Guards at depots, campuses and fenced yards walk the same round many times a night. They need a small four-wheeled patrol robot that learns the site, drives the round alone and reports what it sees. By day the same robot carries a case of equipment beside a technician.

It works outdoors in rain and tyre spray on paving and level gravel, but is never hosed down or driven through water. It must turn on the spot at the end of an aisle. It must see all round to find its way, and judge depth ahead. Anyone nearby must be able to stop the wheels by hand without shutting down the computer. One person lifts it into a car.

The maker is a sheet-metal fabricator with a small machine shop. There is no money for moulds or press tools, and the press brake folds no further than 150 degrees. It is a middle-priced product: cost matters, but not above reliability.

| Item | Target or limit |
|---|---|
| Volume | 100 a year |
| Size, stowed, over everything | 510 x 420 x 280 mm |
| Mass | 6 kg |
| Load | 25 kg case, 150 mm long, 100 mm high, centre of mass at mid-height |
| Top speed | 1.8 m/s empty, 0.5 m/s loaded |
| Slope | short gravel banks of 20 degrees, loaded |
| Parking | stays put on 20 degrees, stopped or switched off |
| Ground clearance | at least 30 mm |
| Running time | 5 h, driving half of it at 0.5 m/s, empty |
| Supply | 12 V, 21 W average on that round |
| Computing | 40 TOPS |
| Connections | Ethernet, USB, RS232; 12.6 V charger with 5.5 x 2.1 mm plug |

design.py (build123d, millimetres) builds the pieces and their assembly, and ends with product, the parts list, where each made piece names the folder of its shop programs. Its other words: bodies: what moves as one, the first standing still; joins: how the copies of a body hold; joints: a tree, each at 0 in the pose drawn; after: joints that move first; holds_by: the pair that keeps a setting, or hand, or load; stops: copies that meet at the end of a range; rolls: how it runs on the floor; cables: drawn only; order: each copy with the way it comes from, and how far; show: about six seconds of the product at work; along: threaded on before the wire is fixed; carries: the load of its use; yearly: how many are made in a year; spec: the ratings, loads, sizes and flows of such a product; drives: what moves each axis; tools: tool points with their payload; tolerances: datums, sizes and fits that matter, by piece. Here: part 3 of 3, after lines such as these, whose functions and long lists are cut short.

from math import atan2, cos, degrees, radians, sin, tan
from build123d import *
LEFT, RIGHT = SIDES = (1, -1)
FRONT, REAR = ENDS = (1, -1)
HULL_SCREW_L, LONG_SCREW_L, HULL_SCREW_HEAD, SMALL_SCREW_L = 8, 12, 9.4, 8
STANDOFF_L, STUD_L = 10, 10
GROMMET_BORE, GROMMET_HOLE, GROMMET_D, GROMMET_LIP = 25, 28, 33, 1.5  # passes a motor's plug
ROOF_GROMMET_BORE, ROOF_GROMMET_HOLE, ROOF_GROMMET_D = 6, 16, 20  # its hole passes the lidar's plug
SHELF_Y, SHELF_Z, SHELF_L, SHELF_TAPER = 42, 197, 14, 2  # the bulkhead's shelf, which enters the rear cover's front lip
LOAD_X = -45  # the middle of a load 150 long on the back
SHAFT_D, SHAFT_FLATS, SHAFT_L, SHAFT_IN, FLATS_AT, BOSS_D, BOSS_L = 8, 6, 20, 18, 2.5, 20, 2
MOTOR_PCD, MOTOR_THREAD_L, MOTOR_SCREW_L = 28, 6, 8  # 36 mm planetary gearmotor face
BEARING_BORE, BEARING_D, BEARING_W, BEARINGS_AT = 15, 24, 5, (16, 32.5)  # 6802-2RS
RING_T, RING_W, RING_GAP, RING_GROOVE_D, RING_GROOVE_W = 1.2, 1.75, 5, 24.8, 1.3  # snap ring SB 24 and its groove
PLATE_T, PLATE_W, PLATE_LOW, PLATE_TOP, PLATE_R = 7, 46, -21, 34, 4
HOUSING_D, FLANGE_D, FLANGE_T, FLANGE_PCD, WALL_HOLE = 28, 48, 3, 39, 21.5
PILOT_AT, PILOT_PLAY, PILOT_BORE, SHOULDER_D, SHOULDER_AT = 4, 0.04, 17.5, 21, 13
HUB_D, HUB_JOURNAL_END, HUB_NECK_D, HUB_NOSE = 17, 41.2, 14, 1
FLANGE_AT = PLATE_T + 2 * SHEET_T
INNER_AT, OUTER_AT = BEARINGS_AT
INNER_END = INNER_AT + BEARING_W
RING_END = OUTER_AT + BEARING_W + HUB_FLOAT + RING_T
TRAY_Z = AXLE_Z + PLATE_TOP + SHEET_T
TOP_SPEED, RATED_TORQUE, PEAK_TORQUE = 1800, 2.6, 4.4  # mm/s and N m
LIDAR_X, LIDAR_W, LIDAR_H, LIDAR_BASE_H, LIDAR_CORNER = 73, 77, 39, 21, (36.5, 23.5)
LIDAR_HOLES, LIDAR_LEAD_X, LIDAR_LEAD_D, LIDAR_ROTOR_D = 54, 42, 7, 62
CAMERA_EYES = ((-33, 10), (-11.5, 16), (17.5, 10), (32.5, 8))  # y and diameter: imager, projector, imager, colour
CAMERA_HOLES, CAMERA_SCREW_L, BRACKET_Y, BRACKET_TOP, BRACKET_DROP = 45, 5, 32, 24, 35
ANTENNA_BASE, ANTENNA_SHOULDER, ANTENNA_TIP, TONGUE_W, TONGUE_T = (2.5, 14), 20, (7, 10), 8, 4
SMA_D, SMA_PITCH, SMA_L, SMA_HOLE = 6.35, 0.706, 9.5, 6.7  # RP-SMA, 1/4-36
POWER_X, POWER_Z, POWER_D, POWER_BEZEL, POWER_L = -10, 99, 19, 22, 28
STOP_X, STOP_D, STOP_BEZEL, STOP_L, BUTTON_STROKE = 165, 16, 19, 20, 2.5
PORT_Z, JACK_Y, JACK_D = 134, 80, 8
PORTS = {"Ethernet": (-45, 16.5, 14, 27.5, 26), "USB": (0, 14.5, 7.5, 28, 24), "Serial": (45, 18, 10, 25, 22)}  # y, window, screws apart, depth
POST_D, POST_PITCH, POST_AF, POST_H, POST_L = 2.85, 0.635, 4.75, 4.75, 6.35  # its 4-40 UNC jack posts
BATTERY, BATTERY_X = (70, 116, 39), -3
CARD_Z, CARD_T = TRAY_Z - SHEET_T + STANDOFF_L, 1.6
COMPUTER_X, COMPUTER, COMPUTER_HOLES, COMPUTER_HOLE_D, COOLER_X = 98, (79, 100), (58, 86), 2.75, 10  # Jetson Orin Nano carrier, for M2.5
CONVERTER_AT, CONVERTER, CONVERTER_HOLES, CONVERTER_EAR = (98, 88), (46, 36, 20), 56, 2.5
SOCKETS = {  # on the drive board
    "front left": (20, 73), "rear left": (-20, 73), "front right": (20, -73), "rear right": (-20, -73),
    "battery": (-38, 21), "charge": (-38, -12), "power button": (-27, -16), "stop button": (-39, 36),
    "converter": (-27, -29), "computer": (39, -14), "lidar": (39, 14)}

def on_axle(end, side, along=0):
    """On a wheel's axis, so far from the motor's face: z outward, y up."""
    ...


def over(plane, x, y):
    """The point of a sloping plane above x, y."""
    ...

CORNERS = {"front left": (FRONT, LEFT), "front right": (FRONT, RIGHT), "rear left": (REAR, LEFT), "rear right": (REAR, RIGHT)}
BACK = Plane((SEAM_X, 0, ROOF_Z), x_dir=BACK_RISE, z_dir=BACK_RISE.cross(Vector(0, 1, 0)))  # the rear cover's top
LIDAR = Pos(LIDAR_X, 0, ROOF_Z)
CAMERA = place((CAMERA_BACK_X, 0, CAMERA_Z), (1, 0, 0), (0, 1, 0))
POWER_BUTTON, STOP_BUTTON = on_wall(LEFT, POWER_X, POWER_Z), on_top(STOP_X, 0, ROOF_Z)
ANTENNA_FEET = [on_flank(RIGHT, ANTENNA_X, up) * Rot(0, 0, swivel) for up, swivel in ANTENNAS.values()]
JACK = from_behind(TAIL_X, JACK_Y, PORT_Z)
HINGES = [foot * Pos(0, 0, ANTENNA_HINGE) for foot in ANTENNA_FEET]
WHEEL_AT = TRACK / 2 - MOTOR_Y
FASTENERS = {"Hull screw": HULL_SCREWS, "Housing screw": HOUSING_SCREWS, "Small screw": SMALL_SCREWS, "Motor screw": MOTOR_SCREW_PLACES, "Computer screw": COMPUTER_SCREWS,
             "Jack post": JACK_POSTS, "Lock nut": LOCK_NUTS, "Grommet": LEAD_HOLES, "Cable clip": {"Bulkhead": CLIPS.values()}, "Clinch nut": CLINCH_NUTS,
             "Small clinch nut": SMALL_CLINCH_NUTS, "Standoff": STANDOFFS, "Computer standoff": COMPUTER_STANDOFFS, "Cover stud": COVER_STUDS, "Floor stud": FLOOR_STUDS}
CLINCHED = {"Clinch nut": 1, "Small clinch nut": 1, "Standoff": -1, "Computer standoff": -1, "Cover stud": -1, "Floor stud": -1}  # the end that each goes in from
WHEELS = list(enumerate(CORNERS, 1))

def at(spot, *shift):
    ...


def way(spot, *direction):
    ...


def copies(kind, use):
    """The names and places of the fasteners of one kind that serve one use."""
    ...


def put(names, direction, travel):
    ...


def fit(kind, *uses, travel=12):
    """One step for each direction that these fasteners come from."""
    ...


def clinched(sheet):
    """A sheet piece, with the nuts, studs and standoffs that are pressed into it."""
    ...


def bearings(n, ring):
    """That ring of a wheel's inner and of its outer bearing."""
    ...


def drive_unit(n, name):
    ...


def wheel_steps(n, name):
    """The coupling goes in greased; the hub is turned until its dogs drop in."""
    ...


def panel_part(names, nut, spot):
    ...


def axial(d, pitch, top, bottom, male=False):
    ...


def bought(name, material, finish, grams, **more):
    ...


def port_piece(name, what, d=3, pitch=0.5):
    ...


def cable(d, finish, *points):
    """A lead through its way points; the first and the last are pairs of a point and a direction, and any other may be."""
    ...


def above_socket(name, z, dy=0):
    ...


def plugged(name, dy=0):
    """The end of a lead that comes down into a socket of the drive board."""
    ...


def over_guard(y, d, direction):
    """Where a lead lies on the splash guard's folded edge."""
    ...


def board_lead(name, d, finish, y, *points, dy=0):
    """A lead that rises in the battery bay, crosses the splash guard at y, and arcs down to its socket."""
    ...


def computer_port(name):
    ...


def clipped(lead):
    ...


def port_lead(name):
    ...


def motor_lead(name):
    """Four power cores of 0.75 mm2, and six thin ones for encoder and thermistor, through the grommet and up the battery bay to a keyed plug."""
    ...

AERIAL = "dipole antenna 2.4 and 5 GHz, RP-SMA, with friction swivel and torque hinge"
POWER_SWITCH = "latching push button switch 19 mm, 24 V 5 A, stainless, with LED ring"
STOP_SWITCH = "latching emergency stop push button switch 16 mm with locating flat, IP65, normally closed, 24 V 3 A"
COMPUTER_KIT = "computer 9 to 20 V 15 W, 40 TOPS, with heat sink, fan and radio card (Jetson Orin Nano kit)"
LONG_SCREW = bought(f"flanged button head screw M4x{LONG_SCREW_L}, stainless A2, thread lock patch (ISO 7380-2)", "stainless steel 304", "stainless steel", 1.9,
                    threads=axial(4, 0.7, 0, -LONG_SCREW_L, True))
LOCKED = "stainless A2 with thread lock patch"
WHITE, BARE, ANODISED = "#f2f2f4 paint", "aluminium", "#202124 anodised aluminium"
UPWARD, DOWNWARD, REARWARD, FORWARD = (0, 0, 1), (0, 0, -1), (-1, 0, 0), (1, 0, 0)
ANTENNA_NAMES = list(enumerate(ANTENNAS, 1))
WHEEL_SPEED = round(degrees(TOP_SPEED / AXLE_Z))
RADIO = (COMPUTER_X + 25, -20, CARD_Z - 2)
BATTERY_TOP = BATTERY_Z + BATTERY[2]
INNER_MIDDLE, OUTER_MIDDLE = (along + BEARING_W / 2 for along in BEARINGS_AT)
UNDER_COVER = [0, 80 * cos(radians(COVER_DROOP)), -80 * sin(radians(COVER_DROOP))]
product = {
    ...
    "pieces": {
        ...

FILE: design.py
        "Antenna socket": bought("RP-SMA bulkhead socket with 0.3 m coaxial lead", "brass", "brass", 4.5, threads=axial(SMA_D, SMA_PITCH, 0, SMA_L, True)),
        "Antenna nut": bought("flanged nut 1/4-36", "brass", "brass", 1, threads=axial(SMA_D, SMA_PITCH, 0, ANTENNA_BASE[0])),
        "Antenna base": bought(AERIAL, "ABS", "black plastic", 4, threads=axial(SMA_D, SMA_PITCH, ANTENNA_BASE[0], SMA_L + 0.5)),
        "Antenna knuckle": bought(AERIAL, "ABS", "black plastic", 2),
        "Antenna": bought(AERIAL, "TPE", "#19191c plastic", 13),
        "Power switch": bought(POWER_SWITCH, "stainless steel 304", "stainless steel", 18, threads=axial(POWER_D, 1, 0, -12, True)),
        "Power button": bought(POWER_SWITCH, "stainless steel 304", "stainless steel", 3),
        "Power switch nut": bought("panel nut M19x1", "brass", "chrome", 3, threads=axial(POWER_D, 1, 0, 3)),
        "Stop switch": bought(STOP_SWITCH, "brass", "chrome", 14, threads=axial(STOP_D, 1, 0, -12, True)),
        "Stop button": bought(STOP_SWITCH, "PC", "#d0281e plastic", 3),
        "Stop switch nut": bought("panel nut M16x1", "brass", "chrome", 2.5, threads=axial(STOP_D, 1, 0, 3)),
        "Charge socket": {"bought": "JACK 5.5x2.1"},
        "Charge socket nut": bought("panel nut M8x1", "brass", "chrome", 0.6, threads=axial(JACK_D, 1, 0, 2)),
        "Ethernet port": port_piece("Ethernet", "RJ45"),
        "USB port": port_piece("USB", "USB 3.0 A"),
        "Serial port": port_piece("Serial", "DE-9 RS232 to USB C", POST_D, POST_PITCH),
        "Jack post": bought("D-sub jack post 4-40 UNC, 3/16 hexagon, thread lock patch", "stainless steel 303", "stainless steel", 0.8,
                            threads=[*axial(POST_D, POST_PITCH, 0, -POST_L, True), *axial(POST_D, POST_PITCH, POST_H, 1)]),
        **{f"{name} cap": bought(f"push-on dust and rain cap for {what}", "silicone", "black rubber", grams)
           for name, what, grams in (("Ethernet", "an RJ45 socket", 1.7), ("USB", "a USB A socket", 0.8), ("Serial", "a DE-9 plug", 0.6), ("Charge", "a 5.5 mm barrel socket", 0.4))},
        "Battery": bought("lithium-ion battery pack 12 V 9 Ah (3S4P of 18650 power cells, 100 Wh), 60 A peak, sealed to IP65, with protection board and thermistor", "PVC", "#2456a8 plastic", 600),
        "Computer": bought(COMPUTER_KIT, "FR4", "#1f4a2c plastic", 80),
        "Computer cooler": bought(COMPUTER_KIT, "aluminium 6063-T6", "black paint", 96),
        "Converter": bought("potted DC-DC converter, 9 to 14 V in, 19 V 3 A out", "aluminium A380", "black paint", 55),
        "Grommet": bought(f"open grommet {GROMMET_BORE} x {GROMMET_HOLE} x 1.5", "rubber EPDM", "black rubber", 1.6),
        "Roof grommet": bought(f"split sealing grommet {ROOF_GROMMET_BORE} x {ROOF_GROMMET_HOLE} x 1.5", "rubber EPDM", "black rubber", 1.2),
        "Cable clip": bought("edge clip with cable tie, for sheet of 1 to 3 mm", "PA6", "black plastic", 1.2),
        "Hull screw": bought(f"flanged button head screw M4x{HULL_SCREW_L}, blackened stainless A2, thread lock patch (ISO 7380-2)", "stainless steel 304", "#55565a blackened steel", 1.5,
                             threads=axial(4, 0.7, 0, -HULL_SCREW_L, True)),
        "Housing screw": LONG_SCREW,
        "Small screw": {"bought": f"ISO7380 M3x{SMALL_SCREW_L} {LOCKED}"},
        "Camera screw": {"bought": f"ISO7380 M3x{CAMERA_SCREW_L} {LOCKED}"},
        "Camera washer": {"bought": "ISO7089 M3"},
        "Motor screw": {"bought": f"ISO4762 M3x{MOTOR_SCREW_L} {LOCKED}"},
        "Computer screw": {"bought": f"ISO7380 M2.5x{SMALL_SCREW_L} {LOCKED}"},
        "Clinch nut": {"bought": "CLINCH M4"},
        "Small clinch nut": {"bought": "CLINCH M3"},
        "Standoff": {"bought": f"STANDOFF M3x{STANDOFF_L}"},
        "Computer standoff": {"bought": f"STANDOFF M2.5x{STANDOFF_L}"},
        "Cover stud": {"bought": f"STUD M3x{STUD_L}", "finish": WHITE},  # coated with the cover
        "Floor stud": {"bought": f"STUD M3x{STUD_L}"},
        "Lock nut": {"bought": "ISO10511 M3"}},
    "bodies": {
        "hull": [],
        **{f"{name} wheel": [*(f"{piece}-{n}" for piece in ("Hub", "Coupling", "Gearmotor shaft", "Rim", "Tyre", "Tyre foam", "Wheel washer", "Wheel screw")),
                             *bearings(n, "inner")] for n, name in WHEELS},
        "lidar rotor": ["Lidar rotor-1"],
        **{f"{name} antenna knuckle": [f"Antenna knuckle-{n}"] for n, name in ANTENNA_NAMES},
        **{f"{name} antenna": [f"Antenna-{n}"] for n, name in ANTENNA_NAMES},
        "power button": ["Power button-1"],
        "stop button": ["Stop button-1"]},
    "joins": [
        *([copy, f"{sheet}-1", "press"] for kind in CLINCHED for sheet in FASTENERS[kind] for copy, _ in copies(kind, sheet)),
        *([copy, f"Hub-{n}", "press"] for n, _ in WHEELS for copy in bearings(n, "inner")),
        *([f"{piece}-{n}", f"Bearing housing-{n}", how] for n, _ in WHEELS for piece, how in (("Snap ring", "snap"), ("Felt ring", "glue"))),
        *([f"{name} cap-1", f"{name} port-1", "press"] for name in PORTS), ["Charge cap-1", "Charge socket-1", "press"],
        *([copy, "Bulkhead-1", "clamp"] for copy, _ in copies("Cable clip", "Bulkhead")),
        ["Battery pad-1", "Tub-1", "glue"], ["Battery pad-2", "Battery strap-1", "glue"], ["Seam seal-1", "Front cover-1", "glue"]],

    "joints": [
        *({"name": f"{name} wheel", "type": "hinge", "on": "hull", "moves": f"{name} wheel", "at": at(on_axle(*CORNERS[name], WHEEL_AT)), "axis": [0, 1, 0]} for name in CORNERS),
        {"name": "lidar scan", "type": "hinge", "on": "hull", "moves": "lidar rotor", "at": at(LIDAR, 0, 0, LIDAR_BASE_H), "axis": [0, 0, 1]},
        *({"name": f"{name} antenna swivel", "type": "hinge", "on": "hull", "moves": f"{name} antenna knuckle", "at": at(foot, 0, 0, ANTENNA_BASE[1]), "axis": way(foot),
           "after": {f"{name} antenna hinge": 90}, "holds_by": [f"Antenna base-{n}", f"Antenna knuckle-{n}"]} for (n, name), foot in zip(ANTENNA_NAMES, ANTENNA_FEET)),
        *({"name": f"{name} antenna hinge", "type": "hinge", "on": f"{name} antenna knuckle", "moves": f"{name} antenna", "at": at(hinge), "axis": way(hinge, 0, -1, 0),
           "range": [0, 90], "holds_by": [f"Antenna knuckle-{n}", f"Antenna-{n}"]} for (n, name), hinge in zip(ANTENNA_NAMES, HINGES)),
        *({"name": f"{name.lower()} button", "type": "slide", "on": "hull", "moves": f"{name.lower()} button", "at": at(spot), "axis": way(spot, 0, 0, -1),
           "range": [0, BUTTON_STROKE], "holds_by": [f"{name} switch-1", f"{name} button-1"]} for name, spot in (("Power", POWER_BUTTON), ("Stop", STOP_BUTTON)))],
    "stops": [
        *({"joint": f"{name} antenna hinge", "at": angle, "between": [f"Antenna-{n}", f"Antenna knuckle-{n}"]} for n, name in ANTENNA_NAMES for angle in (0, 90)),
        *({"joint": f"{name.lower()} button", "at": end, "between": [f"{name} button-1", f"{name} switch-1"]} for name in ("Power", "Stop") for end in (0, BUTTON_STROKE))],
    "drives": [
        *({"joint": f"{name} wheel", "by": [f"Gearmotor-{n}", f"Gearmotor shaft-{n}"], "rated": RATED_TORQUE, "peak": PEAK_TORQUE, "speed": WHEEL_SPEED, "brake": False} for n, name in WHEELS),
        {"joint": "lidar scan", "by": ["Lidar-1", "Lidar rotor-1"], "rated": 0.005, "peak": 0.015, "speed": 3600, "brake": False}],
    "rolls": {"along": [1, 0, 0], "wheels": [[f"{name} wheel", f"Tyre-{n}"] for n, name in WHEELS]},
    # The load lies on a non-slip mat close behind the lidar, strapped to the eyes in the cover's wings; laden, the controller keeps to 0.5 m/s and 1 m/s2, and on a slope eases both and keeps the tail uphill.
    "tools": [{"on": "Rear cover-1", "at": list(over(BACK, LOAD_X, 0)), "payload_kg": 25}],
    "carries": [{"on": ["Rear cover-1"], "newtons": 245}],
    # Rails: PACK, 12.6 to 10 V, 60 A peak, on an XT60 plug; MOTORS LEFT and RIGHT, from it through a 30 A fuse each, 19.6 A at rated torque, 32 A for a moment;
    # SYSTEM, 3 A, from PACK through its own 5 A fuse and the power button; 19 V 1.5 A from the converter for the computer;
    # 5 V 2 A on the board for lidar and encoders; 3.3 V 0.1 A for controller, inertial sensor and thermistors;
    # CHARGE, 12.6 V 2 A from the tail's socket through a switch that opens above 13.6 V, an ideal diode and a 3 A fuse.
    # Each gearmotor has a VNH5019 bridge (30 A), a 15 A fuse against a failed bridge, a 16 A changeover relay, a brake resistor, a counter input, a thermistor input,
    # and one ten-core lead to its own socket, with two contacts of 10 A for each pole.
    # The controller reads each motor's current and holds it to 16 A, less once its can passes 80 C; from the pack it takes 50 A for seconds, and the plug's 30 A for longer.
    # With 25 kg, a turn on the spot on paving takes 2.6 N m and 9.8 A a motor, and a short climb of 20 degrees on gravel 4.3 N m and 15 A a rear motor; at 0.5 m/s either takes under 20 A of the pack.
    # The stop button's contact lies in the circuit of the four relay coils. Stopped or switched off, each relay parts its motor from the bridge and lays 0.18 ohm across it.
    # There is no holding brake: unladen, the gears' friction holds the robot on 20 degrees; with 25 kg it creeps 0.04 m/s on 10 degrees and 0.14 m/s on 20.
    # A latch keeps the relays off until the controller arms them anew.
    # The lidar takes 5 V and a serial port of the board; the camera takes USB of the computer, which also feeds its own fan.
    "cables": [
        *(motor_lead(name) for name in CORNERS),
        *(board_lead("battery", 4.4, colour, y, ((BATTERY_X - 28, y, BATTERY_TOP), UPWARD), (-27, y, 120), ((-24, y, 150), UPWARD), dy=y - SOCKETS["battery"][1])
          for colour, y in (("red rubber", SOCKETS["battery"][1] + 3.6), ("black rubber", SOCKETS["battery"][1] - 3.6))),
        board_lead("power button", 3, "black rubber", -22, (at(POWER_BUTTON, 0, 0, -POWER_L - 4), (0, -1, 0)), (-14, 62, 98), (-15, 10, 98), (-19, -17, 110), ((-25, -22, 150), UPWARD)),
        board_lead("stop button", 2.5, "red rubber", 31, (at(STOP_BUTTON, 0, 0, -STOP_L - 4), DOWNWARD), ((STOP_X - 24, 12, 163), (-1, 0.3, 0)), clipped("stop button")),
        cable(2.5, "red rubber", (at(JACK, 0, 0, -13), FORWARD), (-148, 70, 140), (-148, 45, 148), (-145, 14, 150), (above_socket("charge", 146, 10), (0.4, -1, -0.4)), *plugged("charge")),
        board_lead("converter", 3, "red rubber", -31, ((CONVERTER_AT[0] - CONVERTER[0] / 2, CONVERTER_AT[1] - 10, TRAY_Z + 11), REARWARD), clipped("converter"),
                   (10, 50, 104), (0, 0, 98), (-10, -28, 110), ((-25, -31, 150), UPWARD)),
        cable(3, "black rubber", ((CONVERTER_AT[0] - CONVERTER[0] / 2, CONVERTER_AT[1] + 8, TRAY_Z + 11), REARWARD), (57, 86, 120), (42, 68, 129),
              ((28, 66, 132), REARWARD), ((13, 53, 125), (0, -1, -0.5)), ((28, 40, 119), FORWARD), computer_port("power")),
        board_lead("computer", 2.5, "grey rubber", -14, ((86, -COMPUTER[1] / 2 + 4, CARD_Z + CARD_T + 8.5), UPWARD), (82, -45, 138), (68, -39, 147), (52, -34, 150.5),
                   clipped("computer"), (-10, -20, 166)),
        board_lead("lidar", 3, "black rubber", 13, (at(LIDAR, LIDAR_LEAD_X, 0, -6), DOWNWARD), (LIDAR_X + LIDAR_LEAD_X - 4, 2, 182), (85, 8, 165), clipped("lidar"), dy=-1),
        cable(4, "black rubber", (at(CAMERA, -36, 0, 0), REARWARD), (195, -35, 175), (140, -26, 168),
              clipped("camera"), ((14, -13, 138), DOWNWARD), ((35, -13, 117.5), FORWARD), computer_port("usb 2-")),
        *(cable(1.2, "grey rubber", (at(foot, 0, 0, -10), way(foot, 0, 0, -1)), at(foot, 6, 0, -22), (190 + y, -66, 132), (222 + y, -30, 128), (215 + y, y + 28, 122),
                (186 + y, y + 22, 114), (146, y, RADIO[2]), ((RADIO[0], y, RADIO[2]), REARWARD)) for foot, y in zip(ANTENNA_FEET, (RADIO[1] + 4, RADIO[1] - 4))),
        cable(4, "blue rubber", port_lead("Ethernet"), (-105, -44, 150), over_guard(-42, 4, FORWARD), (-8, -38, 148), (28, -31, 121), computer_port("ethernet")),
        cable(4, "black rubber", port_lead("USB"), (-105, 1, 150), over_guard(2, 4, FORWARD), (-6, 3, 150), (30, 4, 126), computer_port("usb 1+")),
        cable(3.5, "grey rubber", port_lead("Serial"), (-105, 42, 150), over_guard(38, 3.5, FORWARD), (-8, 30, 146), (28, 22, 116), computer_port("usb c"))],
    # The antenna leads are plugged into the radio card before the computer goes in; their sockets hang on them until the right side is on.
    # Each other lead is plugged in before the next panel covers it; the order lists no leads
    "order": [
        *clinched("Tub"),
        *(step for n, name in WHEELS for step in drive_unit(n, name)),
        *fit("Hull screw", "drives"),
        {"group": "front cross member", "steps": [*clinched("Front cross member"), *fit("Grommet", FRONT), put("Bulkhead-1", REARWARD, 20), *fit("Hull screw", "bulkhead"),
                                                  *fit("Cable clip", "Bulkhead")]},
        put("@front cross member", UPWARD, 90),
        {"group": "rear cross member", "steps": [*clinched("Rear cross member"), *fit("Grommet", REAR)]},
        put("@rear cross member", UPWARD, 90),
        *fit("Small screw", ("tray", FRONT), ("tray", REAR)),
        *fit("Hull screw", ("foot", FRONT), ("foot", REAR)),
        put("Battery pad-1", UPWARD, 70),
        {"put": ["Battery-1"], "path": [[0, 0, 90], [-45, 0, 0], [0, 0, 80]]},
        {"group": "strap", "steps": [{"put": ["Battery strap-1"]}, put("Battery pad-2", DOWNWARD, 50)]},
        {"put": ["@strap"], "path": [[0, 0, 90], [-45, 0, 0], [0, 0, 80]]},
        *fit("Lock nut", "strap"),
        put(["Computer-1", "Computer cooler-1"], UPWARD, 100), put("Converter-1", UPWARD, 100), put("Drive board-1", UPWARD, 40),
        *fit("Computer screw", "computer"), *fit("Small screw", "converter", "board"),
        put("Computer hood-1", UPWARD, 100), put("Splash guard-1", UPWARD, 40), *fit("Small screw", "hood", "guard"),
        {"group": "tail", "steps": [*clinched("Tail panel"), put(["Ethernet port-1", "USB port-1", "Serial port-1"], FORWARD, 20), *fit("Small screw", "ports"),
                                    *fit("Jack post", "serial"), *panel_part("Charge socket-1", "Charge socket nut-1", JACK)]},
        put("@tail", REARWARD, 50),
        *fit("Hull screw", "tail lip"),
        put("Right side panel-1", (0, RIGHT, 0), 90),
        *fit("Hull screw", ("waist", RIGHT), ("tail", RIGHT), ("stay", RIGHT)),
        {"put": ["Antenna socket-1", "Antenna socket-2"], "path": [list(Vector(way(ANTENNA_FEET[0])) * -14), [160, 0, 0]]},
        put(["Antenna nut-1", "Antenna nut-2"], way(ANTENNA_FEET[0]), 15),
        {"group": "camera", "steps": [{"put": ["Camera bracket-1"]}, put(["Depth camera-1", "Camera front-1", *(f"Camera lens-{n + 1}" for n in range(len(CAMERA_EYES)))], FORWARD, 20),
                                      put(["Camera washer-1", "Camera washer-2"], REARWARD, 30), put(["Camera screw-1", "Camera screw-2"], REARWARD, 30)]},
        {"group": "front cover", "steps": [*clinched("Front cover"), put("Seam seal-1", DOWNWARD, 30)]},
        {"group": "nose", "steps": [*clinched("Nose"), {"put": ["@camera"], "path": [[-40, 0, 0], [0, 0, -45], [-200, 0, 0]]}, put("@front cover", UPWARD, 30),
                                    {"put": [copy for copy, _ in copies("Lock nut", "cover")], "path": [[0, 0, -45], [-200, 0, 0]]},
                                    put("Roof grommet-1", UPWARD, 12), put(["Lidar-1", "Lidar window-1", "Lidar rotor-1"], UPWARD, 20), *fit("Small screw", "lidar"),
                                    *panel_part(["Stop switch-1", "Stop button-1"], "Stop switch nut-1", STOP_BUTTON)]},
        {"put": ["@nose"], "path": [[0, 2, 0], [230, 0, 0]]},  # it is laid against the bulkhead and the right side; the left side then closes on its tabs
        *fit("Hull screw", "deck", ("nose", RIGHT)),
        {"group": "left side", "steps": [{"put": ["Left side panel-1"]}, *panel_part(["Power switch-1", "Power button-1"], "Power switch nut-1", POWER_BUTTON)]},
        {"put": ["@left side"], "path": [[0, 2.5, 0], UNDER_COVER]},
        *fit("Hull screw", *[(use, LEFT) for use in ("waist", "tail", "stay", "nose")]),
        *(step for n, name in WHEELS for step in wheel_steps(n, name)),
        *(put([f"Antenna base-{n}", f"Antenna knuckle-{n}", f"Antenna-{n}"], way(foot), 40) for (n, _), foot in zip(ANTENNA_NAMES, ANTENNA_FEET)),
        {"put": ["Rear cover-1"], "path": [[-SHELF_L, 0, 0], [0, 0, 80]]},
        *fit("Hull screw", "cover"),
        put([f"{name} cap-1" for name in (*PORTS, "Charge")], REARWARD, 15)],
    "show": [
        {"move": {"power button": BUTTON_STROKE}, "seconds": 0.2},
        {"move": {"power button": 0, "upper antenna hinge": 60, "lower antenna hinge": 45, "lidar scan": 360}, "seconds": 0.6},
        {"move": {"upper antenna swivel": 70, "lower antenna swivel": 25, "lidar scan": 1080}, "seconds": 0.6},
        {"move": {"roll": 700, "lidar scan": 3600}, "seconds": 2.2},
        {"move": {"roll": 0, "lidar scan": 6120}, "seconds": 2.2},
        {"move": {"stop button": BUTTON_STROKE, "lidar scan": 6480}, "seconds": 0.3}],
    "tolerances": {
        "Motor plate": {"general": "ISO 2768-mK", "datums": [[PLATE_W / 2 - 2, 0, PLATE_T], [0, BOSS_D / 2, PLATE_T / 2], [0, PLATE_TOP, PLATE_T / 2]],
                        "features": [{"at": [0, BOSS_D / 2, PLATE_T / 2], "size": "H8"}]},
        "Bearing housing": {"general": "ISO 2768-mK", "datums": [[FLANGE_PCD / 2, 0, FLANGE_AT], [0, BEARING_D / 2, INNER_MIDDLE]],
                            "features": [{"at": [0, BEARING_D / 2, INNER_MIDDLE], "size": "H7", "ra": 0.8},
                                         {"at": [0, (BEARING_D + SHOULDER_D) / 4, INNER_AT], "place": 0.04},
                                         {"at": [0, (BEARING_D + RING_GROOVE_D) / 4, RING_END], "place": 0.04},
                                         {"at": [0, (BOSS_D - PILOT_PLAY) / 2, PLATE_T], "size": "js8", "position": 0.05}]},
        "Hub": {"general": "ISO 2768-mK", "datums": [[(BEARING_BORE + HUB_D) / 4, 0, INNER_END], [BEARING_BORE / 2, 0, INNER_MIDDLE]],
                "features": [{"at": [BEARING_BORE / 2, 0, INNER_MIDDLE], "size": "js6", "ra": 0.8},
                             {"at": [BEARING_BORE / 2, 0, OUTER_MIDDLE], "size": "js6", "ra": 0.8, "position": 0.02},
                             {"at": [(BEARING_BORE + HUB_D) / 4, 0, OUTER_AT], "place": 0.04}]}},
    # The pack lasts 5 hours on an unladen round that drives at 0.5 m/s for half the time: computer in its 7 W mode, sensors 4 W, relays and board 2 W, converters 1 W,
    # motors 10 W while they run. It lasts 4 hours without a halt, and under 2 hours laden on gravel.
    "spec": {"size": [441, 380, 254], "grams": 6000, "volts": 12, "watts": 21, "run_hours": 5, "use": "vehicle, outdoor"}}
